We make teaching equipment and sell it to schools from a catalogue. Teachers ask for a small two-legged robot that walks and dances, which pupils program themselves.

1. It walks forward in steps of at least 14 mm, turns on the spot, and can stand on one foot while leaning at least 25° to that side.
2. Its controller is the first-version BBC micro:bit: 51.6 mm wide, 42 mm high and 1.6 mm thick, with 40 contact positions at 1.27 mm along the bottom edge and a micro-USB socket in the middle of the top edge. The display and both buttons must be usable with it in place.
3. A teacher loads a new program without tools.
4. It notices obstacles ahead, hears a clap, tells light from dark and obeys an infrared handset.
5. It runs for 2 hours on a charge and recharges overnight from a 5 V, 0.5 A USB port.
6. Pupils can't reach the battery without a tool. Our service bench can change it without soldering.
7. One switch, reachable while the robot stands, stops all motion.
8. Standing straight, it fits a storage tray cell 145 mm wide, 75 mm deep and 150 mm high. It weighs no more than 250 g.
9. It stands up to a hand pressing with 50 N on top of its body.
10. After a fall from a 700 mm desk, the battery is still held in its place and undamaged.
11. It is used indoors in dry rooms at 5 to 35 °C.
12. We need 3,000 a year. We are a sheet-metal shop with a small assembly bench. There will be no press dies for this product, and at most one small mould, without moving slides.

## Design

Sizes are in mm. Heights are from the floor. The robot faces −y.

**What the brief asks of the joints**

- Weight is taken at the limit: 250 g, 2.45 N.
- Hand press: 50 N, so 25 N on each leg with the hand in the middle, and all 50 N on one leg with the hand right over its hip.
- Fall: I take 400 times gravity. A 35 g battery pack then pushes with 0.035 × 400 × 9.81 = 137 N, call it 140 N.

**1. Four joints: each hip turns about the vertical, each ankle rolls sideways**

The ankles tip the weight onto one foot, then both hips turn together and carry the other foot forward. With the hips 32.5 apart and 30° of turn, a step is 32.5 × sin 30° = 16 mm.

A hip that swings fore and aft loses. It tips the sole with the leg, so each leg needs another joint to land flat. Six or more servos also add weight and battery current.

**2. Servo torque**

| Joint | Needed | Servo gives |
|---|---|---|
| Ankle, body upright on one foot | 2.45 N × 16.25 mm = 0.040 N·m | 0.06 lasting, 0.18 stall |
| Hip, turned 30° at 25° of lean | 2.45 N × sin 25° × 16.25 mm × sin 30° = 0.008 N·m | the same |

One SG90-class micro servo therefore serves all four joints. Its 20-tooth spline sets the horn in 18° steps, so up to 9° remains and is stored as a trim.

**3. Feet that pass each other**

Each sole is 47.5 × 45 and reaches 12.5 inboard and 35 outboard of its ankle. With both hips turned 30°, the axes lie 32.5 × cos 30° = 28.1 apart across the feet, which leaves 3.1 between the inner edges.

The mass centre is about 60 above the floor (estimate), or 51 above the ankle. At 25° of lean it lies 51 sin 25° − 16.25 cos 25° = 7 outboard of the ankle, well inside the sole.

**4. A leg that holds the ankle at both ends**

The leg is a bent aluminium U, 12.8 wide and 45 fore and aft. The ankle servo's horn is screwed to the front arm. A screw with a plain 2.8 point runs in a nylon bush at the rear.

A single front arm would be simpler, but the hand press would put 25 N × 21.9 mm = 0.55 N·m of bending on the servo's plastic horn. With two supports each end carries 12.5 N.

At the hip, the servo's own shaft is the only bearing.

**5. Circuit boards as floor and roof, sheet metal as walls**

The electronics need boards anyway, so a 1.6 FR4 deck carries the hip servos and a 1.6 FR4 wing forms the top. Two bent side plates of 1.21 aluminium stand between them. A moulded body would use up the one small mould, which the battery needs more.

Two stacks share the 46.8 between the boards:

- Front: the edge socket on the deck, and in it the upright controller, from 52 to 94.
- Behind: hip servos up to 68.5, then the battery holder from 69, with the pack's top at 90.2.

The side plates also close the back, with vents. Their front returns are notched for the controller's buttons.

**6. A flat pack in a screwed-in holder**

With all four servos stalled at 1 A, the 5.1 V rails carry 4.4 A, or 22.4 W. At 3.3 V and about 92 % conversion the battery gives 7.4 A. The pack is good for 9 A, its plug for 8.5 A and its fuse is 8 A.

A round 18650 cell is 65 long and doesn't fit the 58.8 between the side plates. A lithium-polymer pack of 51.5 × 18 × 20 does.

It lies in a PC-ABS tray hung from the wing's four screws, with an FR4 cover between it and the wing's solder joints. Each screw takes 35 N in the fall.

**7. Electronics and senses**

- The controller can time only three servo pulses, so a driver chip on the deck makes all four.
- Each leg has its own step-up converter. The controller's 3.3 V regulator can also draw from the switched battery, so a stall doesn't reset it.
- An ultrasonic ranger in the head and two reflective sensors under the wing look ahead. A microphone, a light sensor and an infrared receiver sit on the wing.
- The head plugs in by four pins and pulls off by hand.
- The slide switch stands out low on the left side and disables both converters.

**8. Leads**

- Each ankle lead loops inside its leg, passes a slot in the rear arm and rises through a notch in the deck.
- A 12-way harness joins deck and wing. It has a fold that lets the wing lift 40.

**Making**

- Feet, cradles, legs, side plates: 5052-H32, laser cut, bent where needed, drilled or tapped, then anodised blue. No dies.
- Deck, wing, face, cell cover: FR4, routed by the board house.
- Cell holder: the one mould, two plates and no slides, with 1° draft.
- Bought: servos with ankle horns, aluminium hip horns, controller, ranger, pack, connectors, clinch nuts, bushes, inserts and screws.

**Assembly**

1. Populate and test both boards. Solder the cell cover under the wing on its posts and stick two foam pads under it.
2. Screw the hip servos to the deck. Plug in the controller, hip leads and harness.
3. Lay the holder on the servos, bring the side plates in from both sides and screw them from below.
4. Fit the empty legs to the centred hip servos, while a driver can still reach the centre screws from below.
5. Build each foot with its cradle, bush and servo. Fit it into its leg, screw the ankle horn to the front arm and add the pivot screw from behind.
6. Thread and plug in the ankle leads.
7. Lay in the pack, plug it and the harness into the wing, and screw the wing down at 0.2 N·m.
8. Plug in the head, load the program and store the trims.

To change the battery: pull off the head, undo four screws, lift and tip the wing, free the plug's latch and lift the pack out. Nothing is glued to it.

**Check against the brief**

1. Step: 16 mm by geometry against the 14 asked, so met unless the soles slip. Turning and the 25° lean: geometry and torque allow them; the gait is to be tested.
2. Controller: met. The display is open and the buttons stand in notches.
3. Program loading: met by Bluetooth. A USB plug must be no wider than 9.5 to pass between the ranger's cans; otherwise the head comes off by hand.
4. Senses: all fitted; ranges to be tested.
5. Run time: 3.7 V × 1.8 Ah = 6.7 Wh gives 2 h at a mean of 3.3 W. To be tested, since constant dancing draws more: four servos running at 0.25 A, up to 0.4 A for all else on the 5.1 V rails and 0.15 A straight from the battery take 1.4 × 5.1 / 0.92 + 0.15 × 3.7 = 8.3 W, which lasts 0.8 h and misses the target. Charging takes 1.8 / 0.5 = 3.6 h and a slower end; even twice that fits a night: met.
6. Battery access: met. The wing's four screws shut the pack in, and its lead has a plug.
7. Switch: met. It cuts the supply of all four servos, and its knob stands 9 out of the left side, 52 up.
8. Size: met, 131 × 64.3 × 131.5 in 145 × 75 × 150. Mass: met, specified at 220 g against 250, which is what the pieces add up to by estimate.
9. Hand press: not yet met right over one hip, where the leg is too weak by calculation; the rest is to be tested. With the hand in the middle the wing sees 36 MPa, low for FR4, and the leg 83 MPa. Right over one hip the leg sees twice that, 166, and 5052-H32 is sure of only 160: before release the leg's web must be made wider or thicker. In the hip horn 12.5 N × 9.3 mm on a section of 5.6 × 1.8 gives 38 MPa. A hand over the middle of the battery presses 2.6 behind the hip axes, which puts 15 N on the rear screw and brings that arm to 46 MPa. That is too much for damp nylon, which stands about 45, so the hip horns are 6061-T6 aluminium, which stands about 240, and are tapped for M2 machine screws.
10. Fall: to be tested. The holder is estimated at 30 MPa against about 55. In a fall on the head the pack bends its cover up toward the parts under the wing, which is the doubtful spot. On its two end posts alone the cover would bend 5 × 2.7 × 53.2⁴ / (384 × 22,000 × 1.58) = 8, and only 2.2 is free. Four more posts cut the longest span to 20, which bends 0.2 by the same sum. A foam pad that passes on half the 140 N bends its span of 16.6 by 70 × 16.6³ / (48 × 22,000 × 1.58) = 0.2 as well. Parts over the cover are at most 1.5 high and keep clear of the posts; taller ones sit beside it.
11. Dry rooms: nothing is sealed, which suits them. The charger stops below 0 and above 45 °C. To be tested at both ends.
12. Tooling: met, with one mould and no dies. Volume: not shown. 3,000 a year is about 12 a working day, and the bench time for one has to be measured.

**Trade-offs and open points**

- No stop limits the hips. Level feet meet at 10° each with toes out and 16° each with toes in, so the program must limit the pair. A pupil's program may not, and a stalled hip servo puts 5.1 W of heat close under the battery. Protection against that is missed: each hip servo needs a resettable fuse that carries its 0.25 A and its starts in a warm body, yet trips on a lasting stall at 1 A in a cold one. The rating has to be worked out.
- The hip's plain servo bush takes all the tilting load and will wear. Its life has to be found by a long walking test; if it is too short, the hip needs a second bearing.
- Position is held only under power.
- The soles are plain anodised metal; their grip on smooth desks is to be tested.

The model that follows still lacks the hip fuses and the stronger leg web, and we can't release it without them. Two hours of dancing without a rest take a pack 2 × 8.3 / 6.7 = 2.5 times as big. That needs a larger body and brings the robot to about 220 + 1.5 × 35 = 273 g, over the 250 g allowed. Must it dance that long, or is a lesson with pauses enough?

design.py (build123d, millimetres) builds the pieces and their assembly, and ends with product, the parts list, where each made piece names the folder of its shop programs. Its other words: bodies: what moves as one, the first standing still; joins: how the copies of a body hold; joints: a tree, each at 0 in the pose drawn; holds_by: the pair that keeps a setting, or hand, or load; stops: copies that meet at the end of a range; cables: drawn only; order: each copy with the way it comes from, and how far; show: about six seconds of the product at work; yearly: how many are made in a year; spec: the ratings, loads, sizes and flows of such a product; drives: what moves each axis; balances: it walks, flies, swims or balances. Part 1 of 2:

FILE: design.py
import math

from build123d import *

# The robot faces -y; its left is +x. Feet and cradles are drawn about their hip axis, +x outboard.

# Stock
SHEET, BEND_R = 1.21, 1.21  # aluminium 5052
BEND_OUT = BEND_R + SHEET
RELIEF = 1.3  # width of a bend relief
RELIEF_PAST = 0.7
PCB = 1.6
ROUTER_R = 0.5
M2, M2_CLEAR, M2_5, M2_5_CLEAR, M4 = 2, 2.2, 2.5, 2.9, 4

# Micro servo, SG90 mounting face; z = 0 on the case top, the shaft along +z
SERVO_L, SERVO_W, SERVO_H = 22.5, 12, 24.7
SERVO_MID = 5.5  # from the shaft to the middle of the case
SERVO_SEAMS = (7.5, 20)
EAR_SPAN, EAR_PITCH, EAR_DROP, EAR_T = 32.2, 28, 3.8, 2.3
EAR_HOLES = (SERVO_MID - EAR_PITCH / 2, SERVO_MID + EAR_PITCH / 2)
GEAR_COVER_D, GEAR_COVER_H, PINION_COVER_D, PINION_COVER_X = 11.5, 4.4, 5.4, 5.8
PANEL_X, PANEL, PANEL_DEPTH, SPIGOT_X = 12.4, (6, 9.2), 0.15, 11.2  # sunk into the case top, round the motor's spigot
LEAD_EXIT = 21.8  # below the case top
SPLINE_D, SPLINE_ROOT, SPLINE_TEETH, SPLINE_TOP = 4.8, 4.4, 20, 8.2
OUTPUT_FOOT, OUTPUT_TAP = 3, 7.5
HORN_HUB_D, HORN_H, HORN_T, HORN_TIP_D, HORN_ARM = 7, 5, 1.8, 4.4, 13.5
HORN_FACE = SPLINE_TOP + HORN_T
HORN_HOLES = (8.7, 12.8)
HORN_SCREW, HORN_PILOT, HORN_CLEAR = 1.7, 1.3, 2

# Skeleton
HIP_X = 16.25
SERVO_AIR = 0.2  # under the ankle servo, so that its ears alone place it
ANKLE_Z = 2 * SHEET + SERVO_AIR + SERVO_W / 2
DECK_TOP, WING_Z = 47.6, 94.4
DECK_Z, WING_TOP = DECK_TOP - PCB, WING_Z + PCB
HIP_CASE_Z = DECK_TOP - EAR_DROP
HIP_RANGE, ANKLE_RANGE, GAIT_TURN = 45, 90, 30

# Leg
LEG_W, LEG_HALF = 12.8, 22.5
LEG_TOP = HIP_CASE_Z - SPLINE_TOP + SHEET
LEG_SLOT_W, LEG_SLOT_L, LEG_SLOT_Z, LEG_SLOT_R = 3.6, 8.6, 28, 1
HUB_CLEAR = HORN_HUB_D + 0.2  # the hub is the leg's pilot
ANKLE_CASE_Y = -LEG_HALF + SHEET + HORN_FACE

# Rear pivot: the dog point of a screw in the leg runs in a bush in the upright
PIVOT_GAP, PIVOT_THREAD, PIVOT_D, PIVOT_L, PIVOT_HEAD_D, PIVOT_HEAD_H = 1.2, 3, 2.8, 4, 5.5, 2.4
CLINCH_D, CLINCH_H, CLINCH_HOLE, CLINCH_SHANK = 7.9, 2, 5.4, 0.9
BUSH_D, BUSH_BORE, BUSH_FLANGE_D, BUSH_FLANGE_T = 4.2, 3, 9.5, 1
BUSH_BARB, BUSH_NOSE, BUSH_SLIT = 0.3, 0.6, 1.9

# Foot and cradle
FOOT_IN, FOOT_OUT, FOOT_FRONT, FOOT_REAR, FOOT_R = -12.5, 35, -18.8, 26.2, 4
FOOT_SCREWS = [(12, -13.5), (SERVO_MID + 14.5, 9.5), (SERVO_MID - 14.5, 9.5)]
FOOT_SINK = 3.7
CRADLE_W, CRADLE_FRONT, CRADLE_TOP, CRADLE_R = 35, -16.5, 15.2, 2
CRADLE_GAP = SERVO_L + 0.5
EAR_TAB_W = (CRADLE_W - CRADLE_GAP) / 2
EAR_TAB_Y = ANKLE_CASE_Y + EAR_DROP + EAR_T
UPRIGHT_W = CRADLE_W - 2 * SERVO_MID
UPRIGHT_Y = LEG_HALF - SHEET - PIVOT_GAP

# Side plates
SHELL_X, SHELL_FRONT, SHELL_REAR = 30.6, -24.1, 30
CHEST_X, CHEST_Z, CHEST_R = 18.3, 58.6, 2.2
BUTTON_NOTCH_X, BUTTON_NOTCH_H = 25, 12
POST_FRONT = -20.4  # the wall beside the edge socket
TAB_W, TAB_X, CORNER_NECK = 6.4, 24.7, 4.4  # the tab at the rear corner has a narrower neck
UPPER_TABS, LOWER_TABS = (-11, 16.2), (-12.8, SHELL_REAR - BEND_OUT - CORNER_NECK / 2)
BACK_Z, BACK_SEAM, PORT_W, PORT_H = 3.2, 0.5, 16, 4.5  # the rear returns close the back, round the charging socket and its lamp
VENT_W, VENT_L, VENT_PITCH, VENT_COUNT, VENT_Z = 2.5, 26, 6, 8, 70

# Deck
DECK_W, DECK_FRONT, DECK_REAR, DECK_R = 65, -34, 30, 4
SERVO_PLAY = 0.3  # round the case
HIP_PILOT = 1.6  # for the servos' own tapping screws
LEAD_NOTCH_W, LEAD_NOTCH_Y = 8.5, 23.4  # a servo plug passes
RGB_SIZE, RGB_H, RGB_PITCH, RGB_Y = 5, 1.6, 15.4, -30.3
RGB_X = [(k - 1.5) * RGB_PITCH for k in range(4)]
SWITCH_L, SWITCH_D, SWITCH_H, SWITCH_X, SWITCH_Y = 12.8, 6.6, 6.7, 30.9, 3.4
SWITCH_NOTCH = (SWITCH_L + 1, 2 * SWITCH_H + 1, 0.8)  # centred on the side plate's edge
KNOB, KNOB_L, KNOB_Z = 4, 5.6, 4
SWITCH_TRAVEL = 4.7  # one pitch of its pins
SWITCH_COVER_T = 0.3
HEADER_X, HIP_HEADER_Y, ANKLE_HEADER_Y = 7.3, 7.5, 19
HEADER_W, HEADER_L, HEADER_H, HEADER_FLOOR = 4.2, 9.4, 8, 2
PLUG_W, PLUG_L, PLUG_H, PLUG_KEY = 2.7, 7.9, 14, 0.7  # JR servo plug

# Harness: net and colour of each way, from pin 1; pin n of one JST PH plug goes to pin n of the other
HARNESS = [("VKEY", "#f08018"), ("VSW", "#f0f0f0"), *[("+5VL", "#d0281e")] * 2, *[("GND", "#202020")] * 4, *[("+5VR", "#8030a0")] * 2, ("SCL", "#e0d020"), ("SDA", "#2050c0")]
PH_WAYS, PH_PITCH, PH_W, PH_H, PH_FLOOR, PH_WALL, PH_PLUG_H = len(HARNESS), 2, 4.5, 6, 1.5, 0.5, 6.8
PH_KEY_Y, PH_SMD_W, PH_SMD_RISE = 1.7, 5, 0.6  # from the pins to the keyed wall; the surface-mount version
PH_L, PH_SMD_L = ((PH_WAYS - 1) * PH_PITCH + ends for ends in (3.9, 5.95))
DECK_SOCKET, WING_SOCKET = (0, -14, 180), (0, 16.75, 0)  # x, y, turn: pin 1 lies toward +x on both boards

# Controller and its socket: micro:bit edge, 40 contacts a side at 1.27
BIT_W, BIT_H, BIT_R, BIT_Y, BIT_Z = 51.6, 42, 3, -21.5, 52
RING_D, RING_OUT, RING_X, RING_Z = 4, 5.2, (-21.59, -11.43, 0, 11.43, 21.59), 7.2
MATRIX_PITCH, BUTTON_X, BUTTON, BUTTON_H = 4, 20, 6.2, 3.5
BUTTON_D, BUTTON_COVER_T, STUD_D, STUD_PITCH = 3.5, 0.3, 1, 4.5
ANCHOR_X, ANCHOR_Z, ANCHOR_SLOT = 3.15, 40.8, (1.5, 0.7)  # the USB socket's legs
BIT_MID = BIT_Z + BIT_H / 2
EDGE_WAYS, EDGE_PITCH, EDGE_L, EDGE_W, EDGE_H, EDGE_LEG = 40, 1.27, 57.2, 5.4, 10.6, 1.6
EDGE_MARK_D, EDGE_MARK_Z = 2, 7.2  # the gate's dimple in each end

# Wing; its half outline runs from the middle of the front edge round the tip
WING_FRONT, WING_REAR, WING_TIP = -27, 30, 65.5
WING_FRONT_X, WING_STEP, WING_TIP_Y, WING_REAR_X = 28.5, (43.5, -19.4), -4, 20
WING_ELBOW, WING_FLANK = (50, WING_STEP[1]), (55, 15.5)
TIP_HOLE_D, TIP_HOLES = 3.4, [(59.3, -2), (59.3, -10)]
USB_SLOT_W, USB_SLOT_FRONT, USB_SLOT_REAR = 9, -22.6, -17
MORTISE_PLAY = 0.25  # each side of the face's tab
LAMP_D, LAMP_L, LAMP_FLANGE, LAMP_X, LAMP_Y = 10, 13.5, 11, 47.7, -4
TRIMMER, TRIMMER_H, TRIMMER_X, TRIMMER_Y = 6.8, 5.1, 38.1, -6.5
ROTOR_D, ROTOR_H, ROTOR_DROP = 3.4, 1.6, 0.2
SENSOR_W, SENSOR_D, SENSOR_H, SENSOR_X, SENSOR_Y, SENSOR_EYES = 9, 8, 5.6, 36.3, -15.4, 4.5
MIC_D, MIC_H, MIC_AT = 6, 3.6, (36.3, 4)
RECEIVER_D, RECEIVER_H, RECEIVER_AT = 4.8, 8.5, (-24.6, 24.5)
LDR_D, LDR_H, LDR_AT = 5.1, 3.8, (26, 24)
CHARGE_W, CHARGE_H, CHARGE_D, CHARGE_Y = 7.5, 2.6, 5.4, 27.6  # micro-USB B

# Cell: a pack on a lead lies in a holder that the wing's four screws draw up under the side plates' tabs
CELL_L, CELL_W, CELL_H, CELL_Y = 51.5, 18, 20, sum(UPPER_TABS) / 2
HOLDER_WALL, HOLDER_FLOOR, HOLDER_AIR, HOLDER_PLAY, DRAFT = 1.5, 1.2, 0.5, 0.2, 1  # air over the hip servos; play to the side plates
LUG_Y, LUG_D, LUG_H = UPPER_TABS[1] - CELL_Y, 6.8, 6.4
INSERT_D, INSERT_L, INSERT_HOLE_L = 3.5, 4, 5
GUIDE_T, GUIDE_RISE = 1.2, 0.9  # four guides stand up between the tabs
ROOM_L, ROOM_W, ROOM_R = CELL_L + 1.7, 2 * (LUG_Y - HOLDER_PLAY) - TAB_W, 1  # at the rim; at the floor the pack still has 1.7 to swell
SCALLOP_W, SCALLOP_H, SCALLOP_SLOPE, SCALLOP_R = 39, 10, 10, 2  # for two fingers and the pack's lead
HOLDER_Z = HIP_CASE_Z + SERVO_H + HOLDER_AIR
CELL_Z = HOLDER_Z + HOLDER_FLOOR
# Its cover hangs under the wing on six soldered posts
COVER_L, COVER_W, COVER_T, COVER_CORNER, COVER_WINDOW_D = 57.4, 19, 1, 3.5, 5
POST_SPAN, POST_D, POST_H, POST_PIN, POST_TIP, POST_LAND = 53.2, 2.5, 2.2, 1, 2.2, 3
POST_MID_SPAN, POST_MID_Y = 20, 6  # the four between the end posts keep the cover off the parts under the wing
CELL_PAD, CELL_PAD_T, CELL_PAD_X = 10, 1.5, 19  # two foam pads under the cover, squeezed by a third, press the pack down
COVER_Z = WING_Z - POST_H - COVER_T
THERMISTOR_AT = (0, 5.5)
FIT_PITCH, FIT_L, FIT_W, FIT_H, FIT_CAVITY, FIT_DEPTH, FIT_PIN = 3, 9.65, 4.4, 9.9, 2.6, 6.4, 0.64  # Molex Micro-Fit 3.0
FIT_PLUG_L, FIT_PLUG_H, FIT_LATCH_W, FIT_CATCH = 6.85, 7.6, 2.8, 1.4
CELL_SOCKET = (14, 25, 0)  # surface-mounted, so that neither pole of the cell comes through to the wing's top

# Head: HC-SR04 behind the face; heights from the eyes
FACE_Y, EYE_Z, EYE_X, EYE_HOLE = -13.4, 115.6, 13, 17
FACE_SCREW, FACE_CLEAR, FACE_SCREWS = 1.6, 1.8, (41.6, 17)
FACE_CROWN, EAR_ROOT, EAR_CREST, EAR_TOP = 14.7, (15.6, 13.5), (20, 15.6), (25.4, 15.4)
EAR_TIP, EAR_CHIN, EAR_NOTCH = (27.1, 14.1), (26.5, 12.7), (25.1, 11.9)
CHEEK, JAW, JOWL, CHIN, CHIN_MID = (30.7, 0.5), (28.4, -8), (23.3, -12.5), (17, -13.9), (11.5, -13.7)
NECK_X, NECK_TOP, NECK_FOOT, NECK_TAB = 6.3, -13.1, -18, 4.2
CRYSTAL_WINDOW, CRYSTAL_Z, PIN_WINDOW, PIN_Z = (11, 4.4, 1.6), 7.2, (11, 3.4, 0.8), -8.6
RANGER_W, RANGER_H, RANGER_T = 45.5, 20.5, 1.2
CAN_D, CAN_L, CAN_MOUTH, MESH_DROP, MESH_T = 16, 12, 12.8, 0.6, 0.2
HEAD_SOCKET, HEAD_PIN_Y, HEAD_ROW = (10.6, 4.8, 7), -9.2, 1.2

# Leads that go through the boards: places about each part's origin, wire, hole
PITCH, SQUARE_PIN = 2.54, 0.64


def row(count, pitch, y=0.0):
    return [((k - (count - 1) / 2) * pitch, y) for k in range(count)]


LEADS = {
    "switch": (row(3, SWITCH_TRAVEL, 5.4), 1, 1.3),
    "header": (row(3, PITCH), 0.7, 1),
    "deck socket": (row(PH_WAYS, PH_PITCH), 0.5, 0.75),
    "lamp": (row(2, PITCH, 2), 0.6, 0.9),
    "trimmer": ([(-PITCH, 0), (0, PITCH), (PITCH, 0)], 0.5, 0.8),
    "sensor": (row(4, SENSOR_EYES / 2, SENSOR_D / 2 + 0.6), 0.5, 0.8),
    "microphone": (row(2, 2), 0.5, 0.8),
    "receiver": (row(3, 1.8), 0.45, 0.7),
    "light sensor": (row(2, 3.4), 0.5, 0.8),
    "posts": (row(2, POST_SPAN) + row(2, POST_MID_SPAN, POST_MID_Y) + row(2, POST_MID_SPAN, -POST_MID_Y), POST_PIN, 1.3),
    "head socket": (row(4, PITCH), 0.7, 1),
}
LEAD_OUT = 0.8  # clipped leads stand this far out of the board
GRIP = 0.04  # a socket's contacts are this much tighter than what they take

# Where the parts sit on the boards: x, y, turn; those under the wing are turned over about y
SIDES = (1, -1)
ON_DECK = {
    "switch": [(SWITCH_X, SWITCH_Y, 90)],
    "header": [(s * HEADER_X, y, 90) for y in (HIP_HEADER_Y, ANKLE_HEADER_Y) for s in SIDES],
    "deck socket": [DECK_SOCKET],
}
ON_WING = {
    "lamp": [(s * LAMP_X, LAMP_Y, 0) for s in SIDES],
    "trimmer": [(s * TRIMMER_X, TRIMMER_Y, 0) for s in SIDES],
    "microphone": [(*MIC_AT, 0)],
    "receiver": [(*RECEIVER_AT, 0)],
    "light sensor": [(*LDR_AT, 0)],
    "head socket": [(0, HEAD_PIN_Y, 0)],
}
UNDER_WING = {
    "sensor": [(s * SENSOR_X, SENSOR_Y, 0) for s in SIDES],
    "posts": [(0, CELL_Y, 0)],
}
UP = (Align.CENTER, Align.CENTER, Align.MIN)
DOWN = (Align.CENTER, Align.CENTER, Align.MAX)


def seat(x, y, turn, z=0.0, under=False):
    return Pos(x, y, z) * Rot(0, 0, turn) * Rot(0, 180 * under, 0)


def lead_places(name, at):
    return [tuple((seat(*at) * Pos(*lead)).position)[:2] for lead in LEADS[name][0]]


def patch(x0, x1, y0, y1, radius=0.0):
    """A rectangle between its four edges."""
    with BuildSketch(mode=Mode.PRIVATE) as sketch:
        with Locations(((x0 + x1) / 2, (y0 + y1) / 2)):
            if radius:
                RectangleRounded(abs(x1 - x0), abs(y1 - y0), radius)
            else:
                Rectangle(abs(x1 - x0), abs(y1 - y0))
    return sketch.sketch


def bend_section(plane, centre, toward):
    """The quarter ring of a right-angle bend, in the quadrant that toward points to."""
    with BuildSketch(plane, mode=Mode.PRIVATE) as sketch:
        with Locations(centre):
            Circle(BEND_OUT)
            Circle(BEND_R, mode=Mode.SUBTRACT)
            Rectangle(BEND_OUT, BEND_OUT, align=[Align.MIN if way > 0 else Align.MAX for way in toward], mode=Mode.INTERSECT)
    return sketch.sketch


def lead_holes(*tables):
    with BuildSketch(mode=Mode.PRIVATE) as sketch:
        for table in tables:
            for name, seats in table.items():
                with Locations([place for at in seats for place in lead_places(name, at)]):
                    Circle(LEADS[name][2] / 2)
    return sketch.sketch


def lead_wires(name):
    with BuildSketch(Plane.XY.offset(-PCB - LEAD_OUT), mode=Mode.PRIVATE) as sketch:
        with Locations(LEADS[name][0]):
            Circle(LEADS[name][1] / 2)
    return sketch.sketch


# ---------------------------------------------------------------- sheet metal


def make_left_foot():
    with BuildPart() as foot:
        extrude(patch(FOOT_IN, FOOT_OUT, FOOT_FRONT, FOOT_REAR, FOOT_R), SHEET)
        with Locations([Pos(x, y) * Rot(180, 0, 0) for x, y in FOOT_SCREWS]):
            CounterSinkHole(M2_CLEAR / 2, FOOT_SINK / 2, counter_sink_angle=90)
    return foot.part


def make_right_foot():
    with BuildPart() as foot:
        add(mirror(make_left_foot(), Plane.YZ, mode=Mode.PRIVATE))
    return foot.part


def make_left_cradle():
    inner, outer = SERVO_MID - CRADLE_W / 2, SERVO_MID + CRADLE_W / 2
    tongue = CRADLE_GAP / 2 - RELIEF
    front, rear = EAR_TAB_Y + BEND_OUT, UPRIGHT_Y - BEND_OUT
    height, axis_z = CRADLE_TOP - SHEET, ANKLE_Z - SHEET
    with BuildPart() as cradle:
        with BuildSketch() as base:
            add(patch(inner, outer, front, rear))
            add(patch(SERVO_MID - tongue, SERVO_MID + tongue, CRADLE_FRONT, front))
            fillet(base.vertices().group_by(Axis.Y)[0], CRADLE_R)
            add(patch(UPRIGHT_W / 2 + RELIEF, outer, rear, UPRIGHT_Y))
            fillet(base.vertices().group_by(Axis.Y)[-1], RELIEF / 2)
            reliefs = [(SERVO_MID + s * (tongue + RELIEF / 2), front) for s in SIDES] + [((UPRIGHT_W + RELIEF) / 2, rear)]
            with Locations(reliefs):
                SlotOverall(2 * RELIEF_PAST, RELIEF, rotation=90, mode=Mode.SUBTRACT)
            with Locations(FOOT_SCREWS):
                Circle(M2 / 2, mode=Mode.SUBTRACT)
        extrude(amount=SHEET)
        # Two tabs for the servo's ears
        for x in (inner, outer - EAR_TAB_W):
            extrude(bend_section(Plane.YZ.offset(x), (front, BEND_OUT), (-1, -1)), EAR_TAB_W)
            with BuildSketch(Plane.XZ.offset(-EAR_TAB_Y)) as tab:
                add(patch(x, x + EAR_TAB_W, BEND_OUT, height))
                fillet(tab.vertices().group_by(Axis.Y)[-1], CRADLE_R)
                with Locations([(hole, axis_z) for hole in EAR_HOLES]):
                    Circle(M2 / 2, mode=Mode.SUBTRACT)
            extrude(amount=-SHEET)
        # Upright for the rear pivot
        extrude(bend_section(Plane.YZ.offset(inner), (rear, BEND_OUT), (1, -1)), UPRIGHT_W)
        with BuildSketch(Plane.XZ.offset(-UPRIGHT_Y)) as upright:
            add(patch(inner, inner + UPRIGHT_W, BEND_OUT, height))
            fillet(upright.vertices().group_by(Axis.Y)[-1], CRADLE_R)
            with Locations((0, axis_z)):
                Circle(BUSH_D / 2, mode=Mode.SUBTRACT)
        extrude(amount=SHEET)
    return cradle.part


def make_right_cradle():
    with BuildPart() as cradle:
        add(mirror(make_left_cradle(), Plane.YZ, mode=Mode.PRIVATE))
    return cradle.part


def make_leg():
    """The origin lies where hip and ankle axes cross."""
    top = LEG_TOP - ANKLE_Z
    knee, web = top - BEND_OUT, LEG_HALF - BEND_OUT
    with BuildPart() as leg:
        with BuildSketch(Plane.XY.offset(top)):
            Rectangle(LEG_W, 2 * web)
            Circle(HUB_CLEAR / 2, mode=Mode.SUBTRACT)
            with Locations([(0, s * HORN_HOLES[-1]) for s in SIDES]):
                Circle(M2_CLEAR / 2, mode=Mode.SUBTRACT)
        extrude(amount=-SHEET)
        for s in SIDES:
            extrude(bend_section(Plane.YZ, (s * web, knee), (s, 1)), LEG_W / 2, both=True)
        # Front arm, screwed to the ankle horn
        with BuildSketch(Plane.XZ.offset(LEG_HALF)):
            add(patch(-LEG_W / 2, LEG_W / 2, 0, knee))
            Circle(LEG_W / 2)
            Circle(M2_CLEAR / 2, mode=Mode.SUBTRACT)
            with Locations([(0, z) for z in HORN_HOLES]):
                Circle(HORN_CLEAR / 2, mode=Mode.SUBTRACT)
        extrude(amount=-SHEET)
        # Rear arm, with the hole for the pivot's clinch nut and the slot that a servo plug passes
        with BuildSketch(Plane.XZ.offset(-LEG_HALF)):
            add(patch(-LEG_W / 2, LEG_W / 2, 0, knee))
            Circle(LEG_W / 2)
            Circle(CLINCH_HOLE / 2, mode=Mode.SUBTRACT)
            with Locations((0, LEG_SLOT_Z - ANKLE_Z)):
                RectangleRounded(LEG_SLOT_W, LEG_SLOT_L, LEG_SLOT_R, mode=Mode.SUBTRACT)
        extrude(amount=SHEET)
    return leg.part


def side_plate(switch_notch):
    """The left plate; z = 0 on the deck."""
    height, chest = WING_Z - DECK_TOP, CHEST_Z - DECK_TOP
    corner_x, corner_y, rear_y = SHELL_X - BEND_OUT, SHELL_FRONT + BEND_OUT, SHELL_REAR - BEND_OUT
    tabs = [(y, neck, 0, 1) for y, neck in zip(LOWER_TABS, (TAB_W, CORNER_NECK))] + [(y, TAB_W, height, -1) for y in UPPER_TABS]
    with BuildPart() as plate:
        with BuildSketch(Plane.YZ.offset(SHELL_X)):
            add(patch(POST_FRONT, rear_y, 0, height))
            add(patch(corner_y, POST_FRONT, chest, height))
            for y, neck, z, inward in tabs:
                add(patch(y - neck / 2, y + neck / 2, z, z + inward * BEND_OUT), mode=Mode.SUBTRACT)
                with Locations([(y + s * (neck + RELIEF) / 2, z) for s in SIDES]):
                    SlotOverall(2 * (BEND_OUT + RELIEF_PAST), RELIEF, rotation=90, mode=Mode.SUBTRACT)
            if switch_notch:
                with Locations((SWITCH_Y, 0)):
                    RectangleRounded(*SWITCH_NOTCH, mode=Mode.SUBTRACT)
        extrude(amount=-SHEET)
        # Tabs: the lower ones are tapped for the deck's screws, the wing's screws pass the upper ones
        for y, neck, z, inward in tabs:
            extrude(bend_section(Plane.XZ.offset(-y), (corner_x, z + inward * BEND_OUT), (1, -inward)), neck / 2, both=True)
            with BuildSketch(Plane.XY.offset(z)):
                add(patch(TAB_X, corner_x, y - neck / 2, y + neck / 2))
                with Locations((TAB_X, y)):
                    Circle(TAB_W / 2)
                    Circle((M2_5 if inward > 0 else M2_5_CLEAR) / 2, mode=Mode.SUBTRACT)
            extrude(amount=inward * SHEET)
        # Rear return: half of the back, with its vents
        extrude(bend_section(Plane.XY.offset(BACK_Z), (corner_x, rear_y), (1, 1)), height - BACK_Z)
        with BuildSketch(Plane.XZ.offset(-SHELL_REAR)) as back:
            add(patch(BACK_SEAM / 2, corner_x, BACK_Z, height))
            with Locations((0, height)):
                Rectangle(PORT_W, 2 * PORT_H, mode=Mode.SUBTRACT)
            fillet(back.vertices().filter_by_position(Axis.X, 0, PORT_W), 1)
            with Locations([(x, VENT_Z - DECK_TOP) for x, _ in row(VENT_COUNT, VENT_PITCH) if x > 0]):
                SlotOverall(VENT_L, VENT_W, rotation=90, mode=Mode.SUBTRACT)
        extrude(amount=SHEET)
        # Return in front of the controller, notched for its button
        extrude(bend_section(Plane.XY.offset(chest), (corner_x, corner_y), (1, -1)), height - chest)
        with BuildSketch(Plane.XZ.offset(-SHELL_FRONT)) as front:
            add(patch(CHEST_X, corner_x, chest, height))
            with Locations((CHEST_X, BIT_MID - DECK_TOP)):
                Rectangle(2 * (BUTTON_NOTCH_X - CHEST_X), BUTTON_NOTCH_H, mode=Mode.SUBTRACT)
            fillet(front.vertices().filter_by_position(Axis.X, CHEST_X, BUTTON_NOTCH_X), CHEST_R)
        extrude(amount=-SHEET)
    return plate.part


def make_left_side_plate():
    return side_plate(switch_notch=True)


def make_right_side_plate():
    with BuildPart() as plate:
        add(mirror(side_plate(switch_notch=False), Plane.YZ, mode=Mode.PRIVATE))
    return plate.part


# ---------------------------------------------------------------- moulding

HOLDER_RIM = HOLDER_FLOOR + CELL_H
LUG_TOP = WING_Z - SHEET - HOLDER_Z


def scallop_section():
    """What is cut from the holder's long walls, seen from the front; the mould parts along it."""
    with BuildSketch(Plane.XZ, mode=Mode.PRIVATE) as sketch:
        with Locations((0, HOLDER_RIM)):
            Trapezoid(SCALLOP_W, SCALLOP_H, 90 - SCALLOP_SLOPE, rotation=180, align=(Align.CENTER, Align.MIN))
        fillet(sketch.vertices().group_by(Axis.Y)[0], SCALLOP_R)
    return sketch.sketch


def drafted(section, height, radius=0.0):
    """A prism from the holder's rim, up or down, that narrows away from it; radius rounds its lower end."""
    rim = Plane.XY.offset(HOLDER_RIM)
    with BuildPart(mode=Mode.PRIVATE) as prism:
        extrude(rim * section, height, dir=(0, 0, 1))
        draft(prism.faces() - prism.faces().filter_by(Plane.XY), rim, math.copysign(DRAFT, height))
        if radius:
            fillet(prism.edges().group_by(Axis.Z)[0], radius)
    return prism.part


def make_cell_holder():
    """z = 0 under its floor; it fits either way round. Its walls stop the pack on all four sides, and its lugs shut in the ends of the wing's screws"""
    half_l, half_w = ROOM_L / 2, ROOM_W / 2
    outer_l, outer_w = half_l + HOLDER_WALL, half_w + HOLDER_WALL
    with BuildSketch(mode=Mode.PRIVATE) as corner:
        add(patch(TAB_X - LUG_D / 2, TAB_X + LUG_D / 2, half_w, LUG_Y))
        with Locations((TAB_X, LUG_Y)):
            Circle(LUG_D / 2)
        add(patch(half_l, SHELL_X - SHEET - HOLDER_PLAY, half_w - GUIDE_T, half_w))
    with BuildSketch(mode=Mode.PRIVATE) as root:  # below the rim the lug flares into the long wall
        add(corner.sketch)
        Polygon((SCALLOP_W / 2 - 2, half_w), (TAB_X, half_w), (TAB_X - LUG_D / 2, LUG_Y), align=None)
    with BuildPart() as holder:
        # At each corner a lug under the tab, and a guide beside it
        add(drafted(corner.sketch, LUG_TOP + GUIDE_RISE - HOLDER_RIM))
        add(drafted(root.sketch, LUG_TOP - LUG_H - HOLDER_RIM))
        with Locations((0, half_w, LUG_TOP)):
            Box(SHELL_X, LUG_Y, GUIDE_RISE, align=Align.MIN, mode=Mode.SUBTRACT)
        with Locations((TAB_X, LUG_Y, LUG_TOP)):
            Cone(INSERT_D / 2 - 0.05, INSERT_D / 2, INSERT_HOLE_L, align=DOWN, mode=Mode.SUBTRACT)
        chamfer(holder.edges().filter_by(GeomType.CIRCLE).sort_by_distance((TAB_X, LUG_Y, LUG_TOP))[0], 0.3)
        mirror(about=Plane.YZ)
        mirror(about=Plane.XZ)
        # The tray
        add(drafted(patch(-outer_l, outer_l, -outer_w, outer_w, ROOM_R + HOLDER_WALL), -HOLDER_RIM, HOLDER_WALL))
        fillet([holder.edges().sort_by_distance((s * TAB_X, way * outer_w, LUG_TOP - LUG_H))[0] for s in SIDES for way in SIDES], HOLDER_WALL / 3)  # under the lugs
        add(drafted(patch(-half_l, half_l, -half_w, half_w, ROOM_R), -CELL_H, ROOM_R / 2), mode=Mode.SUBTRACT)
        extrude(scallop_section(), ROOM_W, both=True, mode=Mode.SUBTRACT)
    return holder.part


# ---------------------------------------------------------------- boards

DECK_SCREWS = [(s * TAB_X, y) for s in SIDES for y in LOWER_TABS]
WING_SCREWS = [(s * TAB_X, y) for s in SIDES for y in UPPER_TABS]
HIP_SCREWS = [(s * HIP_X, y) for s in SIDES for y in EAR_HOLES]


def make_deck_board():
    with BuildPart() as deck:
        with BuildSketch() as outline:
            add(patch(-DECK_W / 2, DECK_W / 2, DECK_FRONT, DECK_REAR, DECK_R))
            with Locations([(s * HIP_X, DECK_REAR) for s in SIDES]):
                Rectangle(LEAD_NOTCH_W, 2 * (DECK_REAR - LEAD_NOTCH_Y), mode=Mode.SUBTRACT)
            fillet([v for v in outline.vertices() if abs(abs(v.X) - HIP_X) < LEAD_NOTCH_W], 1)
            with Locations([(s * HIP_X, SERVO_MID) for s in SIDES]):
                RectangleRounded(SERVO_W + 2 * SERVO_PLAY, SERVO_L + 2 * SERVO_PLAY, 1, mode=Mode.SUBTRACT)
            with Locations(DECK_SCREWS):
                Circle(M2_5_CLEAR / 2, mode=Mode.SUBTRACT)
            with Locations(HIP_SCREWS):
                Circle(HIP_PILOT / 2, mode=Mode.SUBTRACT)
            add(lead_holes(ON_DECK), mode=Mode.SUBTRACT)
        extrude(amount=PCB)
    return deck.part


def make_wing_board():
    shoulder = (WING_FRONT_X, WING_FRONT)
    waist = (Vector(shoulder) + Vector(WING_STEP)) / 2
    with BuildPart() as wing:
        with BuildSketch():
            with BuildLine():
                Line((0, WING_FRONT), shoulder)
                edge = TangentArc(shoulder, waist, tangent=(1, 0))
                TangentArc(waist, WING_STEP, tangent=edge % 1)
                Line(WING_STEP, WING_ELBOW)
                edge = TangentArc(WING_ELBOW, (WING_TIP, WING_TIP_Y), tangent=(1, 0))
                edge = TangentArc(edge @ 1, WING_FLANK, tangent=edge % 1)
                TangentArc(WING_FLANK, (WING_REAR_X, WING_REAR), tangent=edge % 1)
                Polyline((WING_REAR_X, WING_REAR), (0, WING_REAR), (0, WING_FRONT))
            make_face()
            with Locations(TIP_HOLES):
                Circle(TIP_HOLE_D / 2, mode=Mode.SUBTRACT)
            mirror(about=Plane.YZ)
            # An opening over the controller's USB socket, and the mortise that keeps the head from tilting.
            add(patch(-USB_SLOT_W / 2, USB_SLOT_W / 2, USB_SLOT_FRONT, USB_SLOT_REAR, ROUTER_R), mode=Mode.SUBTRACT)
            add(patch(-USB_SLOT_W / 2, USB_SLOT_W / 2, FACE_Y - MORTISE_PLAY, FACE_Y + PCB + MORTISE_PLAY, ROUTER_R), mode=Mode.SUBTRACT)
            with Locations(WING_SCREWS):
                Circle(M2_5_CLEAR / 2, mode=Mode.SUBTRACT)
            add(lead_holes(ON_WING, UNDER_WING), mode=Mode.SUBTRACT)
        extrude(amount=PCB)
    return wing.part


def make_cell_cover():
    """It lies between the pack and the wing's bare pads, with a window under the charger's thermistor"""
    with BuildPart() as cover:
        with BuildSketch() as outline:
            Rectangle(COVER_L, COVER_W)
            chamfer(outline.vertices(), COVER_CORNER)
            fillet(outline.vertices(), 1)
            with Locations(Vector(THERMISTOR_AT) - Vector(0, CELL_Y)):
                Circle(COVER_WINDOW_D / 2, mode=Mode.SUBTRACT)
        extrude(amount=COVER_T)
    return cover.part


def make_face_plate():
    """Drawn flat, the origin between the eyes."""
    tab_end = WING_Z + 0.2 - EYE_Z
    with BuildPart() as face:
        with BuildSketch() as outline:
            with BuildLine():
                TangentArc((0, FACE_CROWN), EAR_ROOT, tangent=(1, 0))
                ThreePointArc(EAR_ROOT, EAR_CREST, EAR_TOP)
                ThreePointArc(EAR_TOP, EAR_TIP, EAR_CHIN)
                Line(EAR_CHIN, EAR_NOTCH)
                ThreePointArc(EAR_NOTCH, CHEEK, JAW)
                ThreePointArc(JAW, JOWL, CHIN)
                ThreePointArc(CHIN, CHIN_MID, (NECK_X, NECK_TOP))
                Polyline((NECK_X, NECK_TOP), (NECK_X, NECK_FOOT), (NECK_TAB, NECK_FOOT), (NECK_TAB, tab_end), (0, tab_end), (0, FACE_CROWN))
            make_face()
            corners = (EAR_ROOT, EAR_NOTCH, (NECK_X, NECK_TOP), (NECK_TAB, NECK_FOOT), (NECK_TAB, tab_end))
            fillet([outline.vertices().sort_by_distance((*corner, 0))[0] for corner in corners], ROUTER_R)
            with Locations((EYE_X, 0)):
                Circle(EYE_HOLE / 2, mode=Mode.SUBTRACT)
            mirror(about=Plane.YZ)
            with Locations((0, CRYSTAL_Z)):
                RectangleRounded(*CRYSTAL_WINDOW, mode=Mode.SUBTRACT)
            with Locations((0, PIN_Z)):
                RectangleRounded(*PIN_WINDOW, mode=Mode.SUBTRACT)
            with GridLocations(*FACE_SCREWS, 2, 2):
                Circle(FACE_CLEAR / 2, mode=Mode.SUBTRACT)
        extrude(amount=PCB)
    return face.part


# ---------------------------------------------------------------- bought: servos and horns


def spline_section(z):
    with BuildSketch(Plane.XY.offset(z), mode=Mode.PRIVATE) as sketch:
        radii = [SPLINE_D / 2, SPLINE_ROOT / 2] * SPLINE_TEETH
        Polygon([(r * math.cos(k * math.pi / SPLINE_TEETH), r * math.sin(k * math.pi / SPLINE_TEETH)) for k, r in enumerate(radii)], align=None)
    return sketch.sketch


def make_servo_case():
    with BuildPart() as case:
        with BuildSketch():
            with Locations((SERVO_MID, 0)):
                RectangleRounded(SERVO_L, SERVO_W, 0.8)
        extrude(amount=-SERVO_H)
        for depth in SERVO_SEAMS:
            with BuildSketch(Plane.XY.offset(-depth)):
                with Locations((SERVO_MID, 0)):
                    Rectangle(SERVO_L + 1, SERVO_W + 1)
                    RectangleRounded(SERVO_L - 0.4, SERVO_W - 0.4, 0.6, mode=Mode.SUBTRACT)
            extrude(amount=-0.25, mode=Mode.SUBTRACT)
        with BuildSketch(Plane.XY.offset(-EAR_DROP)):
            with Locations((SERVO_MID, 0)):
                RectangleRounded(EAR_SPAN, SERVO_W, 1.2)
                with GridLocations(EAR_PITCH, 1, 2, 1):
                    Circle(M2_CLEAR / 2, mode=Mode.SUBTRACT)
                with GridLocations(EAR_SPAN, 1, 2, 1):
                    Rectangle(EAR_SPAN - EAR_PITCH, 1, mode=Mode.SUBTRACT)
        extrude(amount=-EAR_T)
        with BuildSketch():
            Circle(GEAR_COVER_D / 2)
            with Locations((PINION_COVER_X, 0)):
                Circle(PINION_COVER_D / 2)
        extrude(amount=GEAR_COVER_H)
        chamfer(case.edges().group_by(Axis.Z)[-1], 0.3)
        with Locations((PANEL_X, 0, 0)):
            Box(*PANEL, PANEL_DEPTH, align=DOWN, mode=Mode.SUBTRACT)
        with Locations((SPIGOT_X, 0, -PANEL_DEPTH)):
            Cylinder(0.9, 0.5, align=UP)
        with Locations((0, 0, -OUTPUT_FOOT)):
            Cylinder(SPLINE_D / 2 + 0.03, OUTPUT_FOOT + GEAR_COVER_H, align=UP, mode=Mode.SUBTRACT)
    return case.part


def make_servo_output():
    with BuildPart() as output:
        with Locations((0, 0, -OUTPUT_FOOT)):
            Cylinder(SPLINE_D / 2, OUTPUT_FOOT + HORN_FACE - HORN_H, align=UP)
        extrude(spline_section(SPLINE_TOP), HORN_T - HORN_H)
        with Locations((0, 0, SPLINE_TOP)):
            Hole(M2 / 2, OUTPUT_TAP)
    return output.part


def horn(arms, holes=HORN_HOLES, hole_d=HORN_PILOT):
    """z = 0 on the outer face; the hub and its spline point to -z."""
    with BuildPart() as part:
        Cylinder(HORN_HUB_D / 2, HORN_H, align=DOWN)
        chamfer(part.edges().group_by(Axis.Z)[0], 0.3)
        with BuildSketch():
            for way in arms:
                Polygon((0, -way * 3), (way * HORN_ARM, -way * HORN_TIP_D / 2), (way * HORN_ARM, way * HORN_TIP_D / 2), (0, way * 3), align=None)
                with Locations((way * HORN_ARM, 0)):
                    Circle(HORN_TIP_D / 2)
                with Locations([(way * x, 0) for x in holes]):
                    Circle(hole_d / 2, mode=Mode.SUBTRACT)
        extrude(amount=-HORN_T)
        extrude(spline_section(-HORN_T), -HORN_H, mode=Mode.SUBTRACT)
        Hole(M2_CLEAR / 2)
    return part.part


def make_ankle_horn():
    return horn([1])


def make_hip_horn():
    return horn(SIDES, HORN_HOLES[-1:], M2)  # tapped


# ---------------------------------------------------------------- bought: fasteners


def cross_recess(top, span):
    with BuildPart(mode=Mode.PRIVATE) as recess:
        with Locations((0, 0, top)):
            Box(span, span / 4, span, align=DOWN)
            Box(span / 4, span, span, align=DOWN)
            Cone(span / 6, span / 2, span * 0.36, align=DOWN, mode=Mode.INTERSECT)
    return recess.part


def pan_screw(d, length, head_d, head_h, washer_d=0.0, point=0.0):
    with BuildPart() as screw:
        Cylinder(head_d / 2, head_h, align=UP)
        fillet(screw.edges().group_by(Axis.Z)[-1], head_h * 0.5)
        if washer_d:
            Cylinder(washer_d / 2, 0.4, align=UP)
        Cylinder(d / 2, length, align=DOWN)
        chamfer(screw.edges().group_by(Axis.Z)[0], point or d * 0.12)
        add(cross_recess(head_h, head_d * 0.56), mode=Mode.SUBTRACT)
    return screw.part


def hex_nut(d, flats, height):
    with BuildPart() as nut:
        with BuildSketch():
            RegularPolygon(flats / 2, 6, major_radius=False)
            Circle(d / 2, mode=Mode.SUBTRACT)
        extrude(amount=height)
    return nut.part


HIP_SCREW_L, EAR_SCREW_L, SHAFT_SCREW_L, FOOT_SCREW_L, FOOT_HEAD_D = 6, 4, 8, 3, 3.5


def make_body_screw():
    return pan_screw(M2_5, 6, 5, 2.1)


def make_holder_insert():
    with BuildPart() as insert:
        Cylinder(INSERT_D / 2, INSERT_L, align=DOWN)
        Hole(M2_5 / 2)
    return insert.part


def make_face_screw():
    return pan_screw(FACE_SCREW, 5, 3.2, 1.3)


def make_horn_screw():
    return pan_screw(HORN_SCREW, 4, 3.2, 1.4, point=0.6)


def make_hip_screw():
    return pan_screw(M2, HIP_SCREW_L, 3.8, 1.6, point=0.8)


def make_ear_screw():
    return pan_screw(M2, EAR_SCREW_L, 3.5, 1.3)


def make_shaft_screw():
    return pan_screw(M2, SHAFT_SCREW_L, 3.2, 1.3, washer_d=5)


def make_foot_screw():
    with BuildPart() as screw:
        Cone(M2 / 2, FOOT_HEAD_D / 2, (FOOT_HEAD_D - M2) / 2, align=DOWN)
        Cylinder(M2 / 2, FOOT_SCREW_L, align=DOWN)
        chamfer(screw.edges().group_by(Axis.Z)[0], 0.25)
        add(cross_recess(0, 2), mode=Mode.SUBTRACT)
        with Locations((0, 0, -FOOT_SCREW_L)):
            Cone(0.55, 0.3, 0.15, align=UP, mode=Mode.SUBTRACT)  # the cupped end of a rolled thread
    return screw.part


def make_face_nut():
    return hex_nut(FACE_SCREW, 3.2, 1.3)


def make_pivot_screw():
    """Its head seats on the clinch nut itself; only the plain point turns in the bush."""
    with BuildPart() as screw:
        add(pan_screw(M4, PIVOT_THREAD, PIVOT_HEAD_D, PIVOT_HEAD_H))
        Cylinder(PIVOT_D / 2, PIVOT_THREAD + PIVOT_L, align=DOWN)
        chamfer(screw.edges().group_by(Axis.Z)[0], 0.4)
    return screw.part


def make_pivot_nut():
    with BuildPart() as nut:
        Cylinder(CLINCH_D / 2, CLINCH_H, align=UP)
        Cylinder(CLINCH_HOLE / 2, CLINCH_SHANK, align=DOWN)
        Hole(M4 / 2)
    return nut.part


def make_pivot_bush():
    """z = 0 under its flange. It is slit, so that its barb passes the upright's hole."""
    bore, seat_r, barb_z = BUSH_BORE / 2, BUSH_D / 2, SHEET + 0.05
    with BuildPart() as bush:
        with BuildSketch(Plane.XZ):
            Polygon((bore, -BUSH_FLANGE_T), (BUSH_FLANGE_D / 2, -BUSH_FLANGE_T), (BUSH_FLANGE_D / 2, 0), (seat_r, 0), (seat_r, barb_z), (seat_r + BUSH_BARB, barb_z),
                    (seat_r - 0.1, barb_z + BUSH_NOSE), (bore + 0.3, barb_z + BUSH_NOSE), (bore, barb_z + BUSH_NOSE - 0.3), align=None)
        revolve(axis=Axis.Z)
        Box(BUSH_FLANGE_D, BUSH_SLIT, BUSH_FLANGE_D, align=(Align.MIN, Align.CENTER, Align.CENTER), mode=Mode.SUBTRACT)
    return bush.part


# ---------------------------------------------------------------- bought: controller and ranger

BUTTONS = [(s * BUTTON_X, BIT_H / 2, PCB / 2) for s in SIDES]


def anchor_section():
    with BuildSketch(Plane.XY.offset(-PCB / 2), mode=Mode.PRIVATE) as sketch:
        with Locations([(s * ANCHOR_X, ANCHOR_Z) for s in SIDES]):
            SlotOverall(*ANCHOR_SLOT, rotation=90)
    return sketch.sketch


def make_controller():
    """Drawn flat, the display toward +z, the origin amid the contact edge."""
    with BuildPart() as bit:
        with BuildSketch():
            add(patch(-BIT_W / 2, BIT_W / 2, 0, BIT_H, BIT_R))
        extrude(amount=PCB / 2, both=True)
        with Locations([(x, RING_Z, 0) for x in RING_X]):
            Hole(RING_OUT / 2)
        extrude(anchor_section(), PCB, mode=Mode.SUBTRACT)
        with Locations(BUTTONS):
            Box(BUTTON, BUTTON, BUTTON_H - BUTTON_COVER_T, align=UP)
            Cylinder(BUTTON_D / 2, BUTTON_H + 1, align=UP)
            with GridLocations(STUD_PITCH, STUD_PITCH, 2, 2):
                Cylinder(STUD_D / 2, BUTTON_H + 0.3, align=UP)
            with GridLocations(STUD_PITCH, BUTTON + 1, 2, 2):
                Box(0.7, 1.4, 1.2, align=UP)
        # On the back: reset button, battery socket and the two processors
        for x, y, size in ((-10.5, BIT_H - 4.5, (6.2, 6.2, 4.3)), (-19.5, BIT_H - 6.5, (7.9, 6, 4.8)), (14, 27, (6, 6, 0.9)), (-14, 22, (5, 5, 0.9))):
            with Locations((x, y, -PCB / 2)):
                Box(*size, align=DOWN)
    return bit.part


def make_controller_inlet():
    """The micro-USB socket's steel shell on the controller's back; its two legs come through to the front."""
    with BuildPart() as inlet:
        with Locations((0, BIT_H - 1.6, -PCB / 2)):
            Box(7.5, 5.2, 2.6, align=DOWN)
        with Locations((0, BIT_H + 1, -PCB / 2 - 1.3)):
            Box(6.9, 7, 1.9, mode=Mode.SUBTRACT)
        extrude(anchor_section(), PCB)
    return inlet.part


def make_contact_ring():
    """The plated contact for a 4 mm banana plug; it is drawn solid through the board"""
    with BuildPart() as ring:
        Cylinder(RING_OUT / 2, PCB)
        Hole(RING_D / 2)
    return ring.part

def make_button_cover():
    with BuildPart() as cover:
        with BuildSketch():
            RectangleRounded(BUTTON, BUTTON, 0.3)
            Circle(BUTTON_D / 2 + 0.1, mode=Mode.SUBTRACT)
            with GridLocations(STUD_PITCH, STUD_PITCH, 2, 2):
                Circle(STUD_D / 2, mode=Mode.SUBTRACT)
        extrude(amount=-BUTTON_COVER_T)
    return cover.part


def make_display_lamp():
    with BuildPart() as lamp:
        Box(1.2, 2.6, 0.3, align=UP)
        Box(1.2, 1.4, 0.8, align=UP)
    return lamp.part


def make_edge_socket():
    with BuildPart() as socket:
        Box(EDGE_L, EDGE_W, EDGE_H, align=UP)
        fillet(socket.edges().filter_by(Axis.Z), 0.4)
        with Locations((0, 0, BIT_Z - DECK_TOP)):
            Box(BIT_W + 0.3, PCB - GRIP, EDGE_H, align=UP, mode=Mode.SUBTRACT)
        # Its long sides are undercut, over the contacts' legs; each contact has a window in the top
        with GridLocations(1, EDGE_W, 1, 2):
            Box(EDGE_L - 2, 1.6, 0.7, align=UP, mode=Mode.SUBTRACT)
        with GridLocations(EDGE_PITCH, EDGE_W + EDGE_LEG - 1, EDGE_WAYS, 2):
            Box(0.5, EDGE_LEG + 1, 0.4, align=UP)
        with Locations((0, 0, EDGE_H)):
            with GridLocations(EDGE_PITCH, 1, EDGE_WAYS, 1):
                Box(0.6, EDGE_W - 1.6, 0.8, align=DOWN, mode=Mode.SUBTRACT)
        with Locations([Pos(s * EDGE_L / 2, 0, EDGE_MARK_Z) * Rot(0, s * 90, 0) for s in SIDES]):
            Hole(EDGE_MARK_D / 2, 0.2)
    return socket.part


def make_ranger_board():
    """Drawn flat, z = 0 on the face that lies against the face plate."""
    pin_back = HEAD_PIN_Y - (FACE_Y + PCB)
    socket_top = WING_TOP + HEAD_SOCKET[2] - EYE_Z
    with BuildPart() as ranger:
        with BuildSketch():
            Rectangle(RANGER_W, RANGER_H)
            with GridLocations(*FACE_SCREWS, 2, 2):
                Circle(FACE_CLEAR / 2, mode=Mode.SUBTRACT)
        extrude(amount=-RANGER_T)
        with Locations([(x, 0.5, -RANGER_T) for x in (-13, 0, 13)]):
            Box(3.9, 8.7, 1.5, align=DOWN)
        with Locations(row(4, PITCH, PIN_Z)):
            Cone(0.9, 0.3, 1.1, align=UP)
            Box(SQUARE_PIN, SQUARE_PIN, pin_back + SQUARE_PIN / 2, align=DOWN)
        with BuildSketch(Plane.XZ.offset(-PIN_Z)):
            with Locations(row(4, PITCH, -pin_back)):
                Rectangle(SQUARE_PIN, SQUARE_PIN)
        extrude(amount=PIN_Z - socket_top + 5.5)
        with Locations((0, socket_top + 1, -pin_back)):
            Box(4 * PITCH, 2, 2.4)  # the header's strip seats on the socket
    return ranger.part


def make_transducer():
    with BuildPart() as can:
        Cylinder(CAN_D / 2, CAN_L, align=UP)
        fillet(can.edges().group_by(Axis.Z)[-1], 0.7)
        with Locations((0, 0, CAN_L)):
            Hole(CAN_MOUTH / 2, 7)
            with Locations((0, 0, -7)):
                Cone(1.2, 3.5, 3, align=UP)
        with Locations((0, 0, CAN_L - 4)):
            Cone(0.4, 3.2, 1.6, align=DOWN, mode=Mode.SUBTRACT)
    return can.part


def make_transducer_mesh():
    with BuildPart() as mesh:
        with BuildSketch():
            Circle(CAN_MOUTH / 2)
            with Locations([(x, y) for x, _ in row(11, 1.1) for y, _ in row(11, 1.1) if math.hypot(abs(x) + 0.4, abs(y) + 0.4) < CAN_MOUTH / 2 - 0.1]):
                Rectangle(0.75, 0.75, mode=Mode.SUBTRACT)
        extrude(amount=-MESH_T)
    return mesh.part


def make_crystal():
    with BuildPart() as crystal:
        with BuildSketch():
            SlotOverall(10.2, 3.8)
        extrude(amount=3.4)
        fillet(crystal.edges().group_by(Axis.Z)[-1], 0.5)
    return crystal.part


# ---------------------------------------------------------------- bought: parts on the boards, z = 0 on the board

THROUGH = PCB + LEAD_OUT


def make_rgb_lamp():
    with BuildPart() as lamp:
        Box(RGB_SIZE, RGB_SIZE, RGB_H, align=UP)
        with GridLocations(RGB_SIZE, 3.2, 2, 2):
            Box(0.4, 0.9, 0.8, align=UP)
        with Locations((0, 0, RGB_H)):
            Hole(2, 0.2)
    return lamp.part


def make_switch_body():
    """Its slider points to -y."""
    with BuildPart() as body:
        extrude(patch(-SWITCH_L / 2, SWITCH_L / 2, SWITCH_COVER_T - SWITCH_D / 2, SWITCH_D / 2), SWITCH_H)
        with Locations((0, -SWITCH_D / 2, KNOB_Z)):
            Box(KNOB + SWITCH_TRAVEL, 6, KNOB + 0.1, mode=Mode.SUBTRACT)
        extrude(lead_wires("switch"), THROUGH + 3)
        with Locations([(x, y, 3) for x, y in LEADS["switch"][0]]):
            Box(1.2, 3, 0.6, align=(Align.CENTER, Align.MAX, Align.CENTER))
    return body.part


def make_switch_cover():
    """The bright steel plate on the switch's face, with the slider's window."""
    with BuildPart() as cover:
        with BuildSketch(Plane.XZ.offset(SWITCH_D / 2)):
            add(patch(-SWITCH_L / 2, SWITCH_L / 2, 0, SWITCH_H))
            with Locations((0, KNOB_Z)):
                Rectangle(KNOB + SWITCH_TRAVEL + 0.4, KNOB + 0.4, mode=Mode.SUBTRACT)
        extrude(amount=-SWITCH_COVER_T)
    return cover.part


def make_switch_slider():
    with BuildPart() as slider:
        with Locations((0, 2.95 - SWITCH_D / 2, KNOB_Z)):
            Box(KNOB, KNOB_L + 2.95, KNOB, align=(Align.CENTER, Align.MAX, Align.CENTER))
        chamfer(slider.edges().group_by(Axis.Y)[0], 0.3)
    return slider.part


def servo_plug_section(z):
    with BuildSketch(Plane.XY.offset(z), mode=Mode.PRIVATE) as sketch:
        Rectangle(PLUG_L, PLUG_W)
        chamfer(sketch.vertices().group_by(Axis.Y)[-1], PLUG_KEY)
    return sketch.sketch


def make_servo_header():
    with BuildPart() as header:
        Box(HEADER_L, HEADER_W, HEADER_H, align=UP)
        extrude(servo_plug_section(HEADER_FLOOR), HEADER_H, mode=Mode.SUBTRACT)
        extrude(lead_wires("header"), THROUGH + HEADER_H - 0.5)
    return header.part


def make_servo_plug():
    with BuildPart() as plug:
        extrude(servo_plug_section(0), PLUG_H)
        with Locations(LEADS["header"][0]):
            Cylinder((LEADS["header"][1] - GRIP) / 2, HEADER_H, align=UP, mode=Mode.SUBTRACT)
    return plug.part


def harness_plug_section(z):
    """The pins lie on the x axis, pin 1 toward -x, and the key toward +y."""
    with BuildSketch(Plane.XY.offset(z), mode=Mode.PRIVATE) as sketch:
        with Locations((0, PH_KEY_Y - PH_W / 2)):
            Rectangle(PH_L - 2 * PH_WALL, PH_W - 2 * PH_WALL)
            with Locations((0, PH_WALL / 2)):
                Rectangle(PH_L - 4, PH_W - PH_WALL)
    return sketch.sketch


def harness_socket(length, depth, rise):
    with BuildPart() as socket:
        with Locations((0, PH_KEY_Y - depth / 2, 0)):
            Box(length, depth, PH_H + rise, align=UP)
        extrude(harness_plug_section(PH_FLOOR + rise), PH_H, mode=Mode.SUBTRACT)
        with Locations(LEADS["deck socket"][0]):
            Cylinder(LEADS["deck socket"][1] / 2, PH_H + rise - 1, align=UP)
    return socket.part


def make_deck_socket():
    with BuildPart() as socket:
        add(harness_socket(PH_L, PH_W, 0))
        extrude(lead_wires("deck socket"), THROUGH)
    return socket.part


def make_wing_socket():
    with BuildPart() as socket:
        add(harness_socket(PH_SMD_L, PH_SMD_W, PH_SMD_RISE))
        with Locations(LEADS["deck socket"][0]):
            Box(0.5, 5, 0.3, align=(Align.CENTER, Align.MAX, Align.MIN))
    return socket.part


def make_harness_plug():
    with BuildPart() as plug:
        extrude(harness_plug_section(0), PH_PLUG_H)
        with Locations((0, PH_KEY_Y - PH_W / 2, PH_PLUG_H)):
            Box(PH_L, PH_W, 1, align=DOWN)
        with Locations(LEADS["deck socket"][0]):
            Cylinder((LEADS["deck socket"][1] - GRIP) / 2, PH_H - PH_FLOOR, align=UP, mode=Mode.SUBTRACT)
    return plug.part


def cell_plug_section(z, side):
    """Two square ways; pin 1, toward -x, is keyed by its cut corners."""
    with BuildSketch(Plane.XY.offset(z), mode=Mode.PRIVATE) as sketch:
        with Locations(row(2, FIT_PITCH)):
            Rectangle(side, side)
        chamfer(sketch.vertices().group_by(Axis.Y)[-1].sort_by(Axis.X)[:2], 0.6)
    return sketch.sketch


def make_cell_socket():
    """Its legs and the catch for the plug's latch lie toward -y."""
    with BuildPart() as socket:
        Box(FIT_L, FIT_W, FIT_H, align=UP)
        extrude(cell_plug_section(FIT_H, FIT_CAVITY), -FIT_DEPTH, mode=Mode.SUBTRACT)
        with Locations(row(2, FIT_PITCH)):
            Box(FIT_PIN, FIT_PIN, FIT_H - 1.5, align=UP)
            Box(FIT_PIN, FIT_W / 2 + 1.8, 0.4, align=(Align.CENTER, Align.MAX, Align.MIN))
        Box(FIT_L + 4, 1.2, 0.3, align=UP)  # two solder tabs take the pull
        with BuildSketch(Plane.YZ):
            Polygon((-FIT_W / 2, FIT_H), (-FIT_W / 2 - FIT_CATCH, FIT_H - 2.4), (-FIT_W / 2, FIT_H - 2.4), align=None)
        extrude(amount=FIT_LATCH_W / 2, both=True)
    return socket.part


def make_cell_plug():
    """z = 0 on the socket's mouth."""
    latch_y = -FIT_W / 2 - FIT_CATCH - 0.1
    with BuildPart() as plug:
        Box(FIT_PLUG_L, FIT_W, FIT_PLUG_H, align=UP)
        extrude(cell_plug_section(0, FIT_CAVITY - 0.1), 0.2 - FIT_DEPTH)
        with Locations(row(2, FIT_PITCH)):
            Box(FIT_PIN - GRIP, FIT_PIN - GRIP, FIT_DEPTH, align=DOWN, mode=Mode.SUBTRACT)
        with BuildSketch(Plane.YZ):
            add(patch(latch_y - 0.9, latch_y, -3.6, FIT_PLUG_H))
            add(patch(latch_y, 0, 3.5, 4.5))
            Polygon((latch_y, -3.6), (latch_y + 0.7, -2.5), (latch_y, -2.5), align=None)
        extrude(amount=FIT_LATCH_W / 2, both=True)
    return plug.part


def make_head_socket():
    length, depth, height = HEAD_SOCKET
    with BuildPart() as socket:
        with Locations((0, depth / 2 - HEAD_ROW, 0)):
            Box(length, depth, height, align=UP)
        with Locations([(x, y, height) for x, y in LEADS["head socket"][0]]):
            Box(SQUARE_PIN - GRIP, SQUARE_PIN - GRIP, 6, align=DOWN, mode=Mode.SUBTRACT)
        extrude(lead_wires("head socket"), THROUGH)
    return socket.part


def make_wing_lamp():
    """It lies on its flange and shines toward -y."""
    places, wire, _ = LEADS["lamp"]
    axis = Axis((0, 0, LAMP_FLANGE / 2), (0, -1, 0))
    with BuildPart() as lamp:
        with BuildSketch(Plane.XY.offset(LAMP_FLANGE / 2)):
            with BuildLine():
                barrel_end = (LAMP_D / 2, LAMP_D / 2 - LAMP_L)
                Polyline((0, -LAMP_L), (0, 0), (LAMP_FLANGE / 2, 0), (LAMP_FLANGE / 2, -2), (LAMP_D / 2, -2), barrel_end)
                TangentArc(barrel_end, (0, -LAMP_L), tangent=(0, -1))
            make_face()
        revolve(axis=axis)
        with Locations((-LAMP_D / 2 - 0.05, 0, 0)):
            Box(1, LAMP_L, LAMP_FLANGE, align=(Align.MAX, Align.CENTER, Align.MIN), mode=Mode.SUBTRACT)  # the flat at the cathode
        extrude(lead_wires("lamp"), THROUGH + LAMP_FLANGE / 2)
        with Locations([(x, y + wire / 2 + 0.05, LAMP_FLANGE / 2) for x, y in places]):
            Box(wire + 0.1, 3, wire, align=(Align.CENTER, Align.MAX, Align.CENTER))
    return lamp.part


def make_trimmer():
    with BuildPart() as trimmer:
        Box(TRIMMER, TRIMMER, TRIMMER_H, align=UP)
        chamfer(trimmer.edges().filter_by(Axis.Z), 0.3)
        with Locations([(x, y, 0.6) for x, y in row(3, 2.2, -TRIMMER / 2)]):
            Box(0.8, 0.8, TRIMMER_H - 1.2, align=UP, mode=Mode.SUBTRACT)
        extrude(lead_wires("trimmer"), THROUGH)
        with Locations((0, 0, TRIMMER_H)):
            Hole(ROTOR_D / 2, ROTOR_DROP + ROTOR_H)
    return trimmer.part


def make_trimmer_rotor():
    with BuildPart() as rotor:
        Cylinder(ROTOR_D / 2, ROTOR_H, align=DOWN)
        Box(2.8, 0.6, 1, align=DOWN, mode=Mode.SUBTRACT)
        Box(0.6, 2.8, 1, align=DOWN, mode=Mode.SUBTRACT)
    return rotor.part
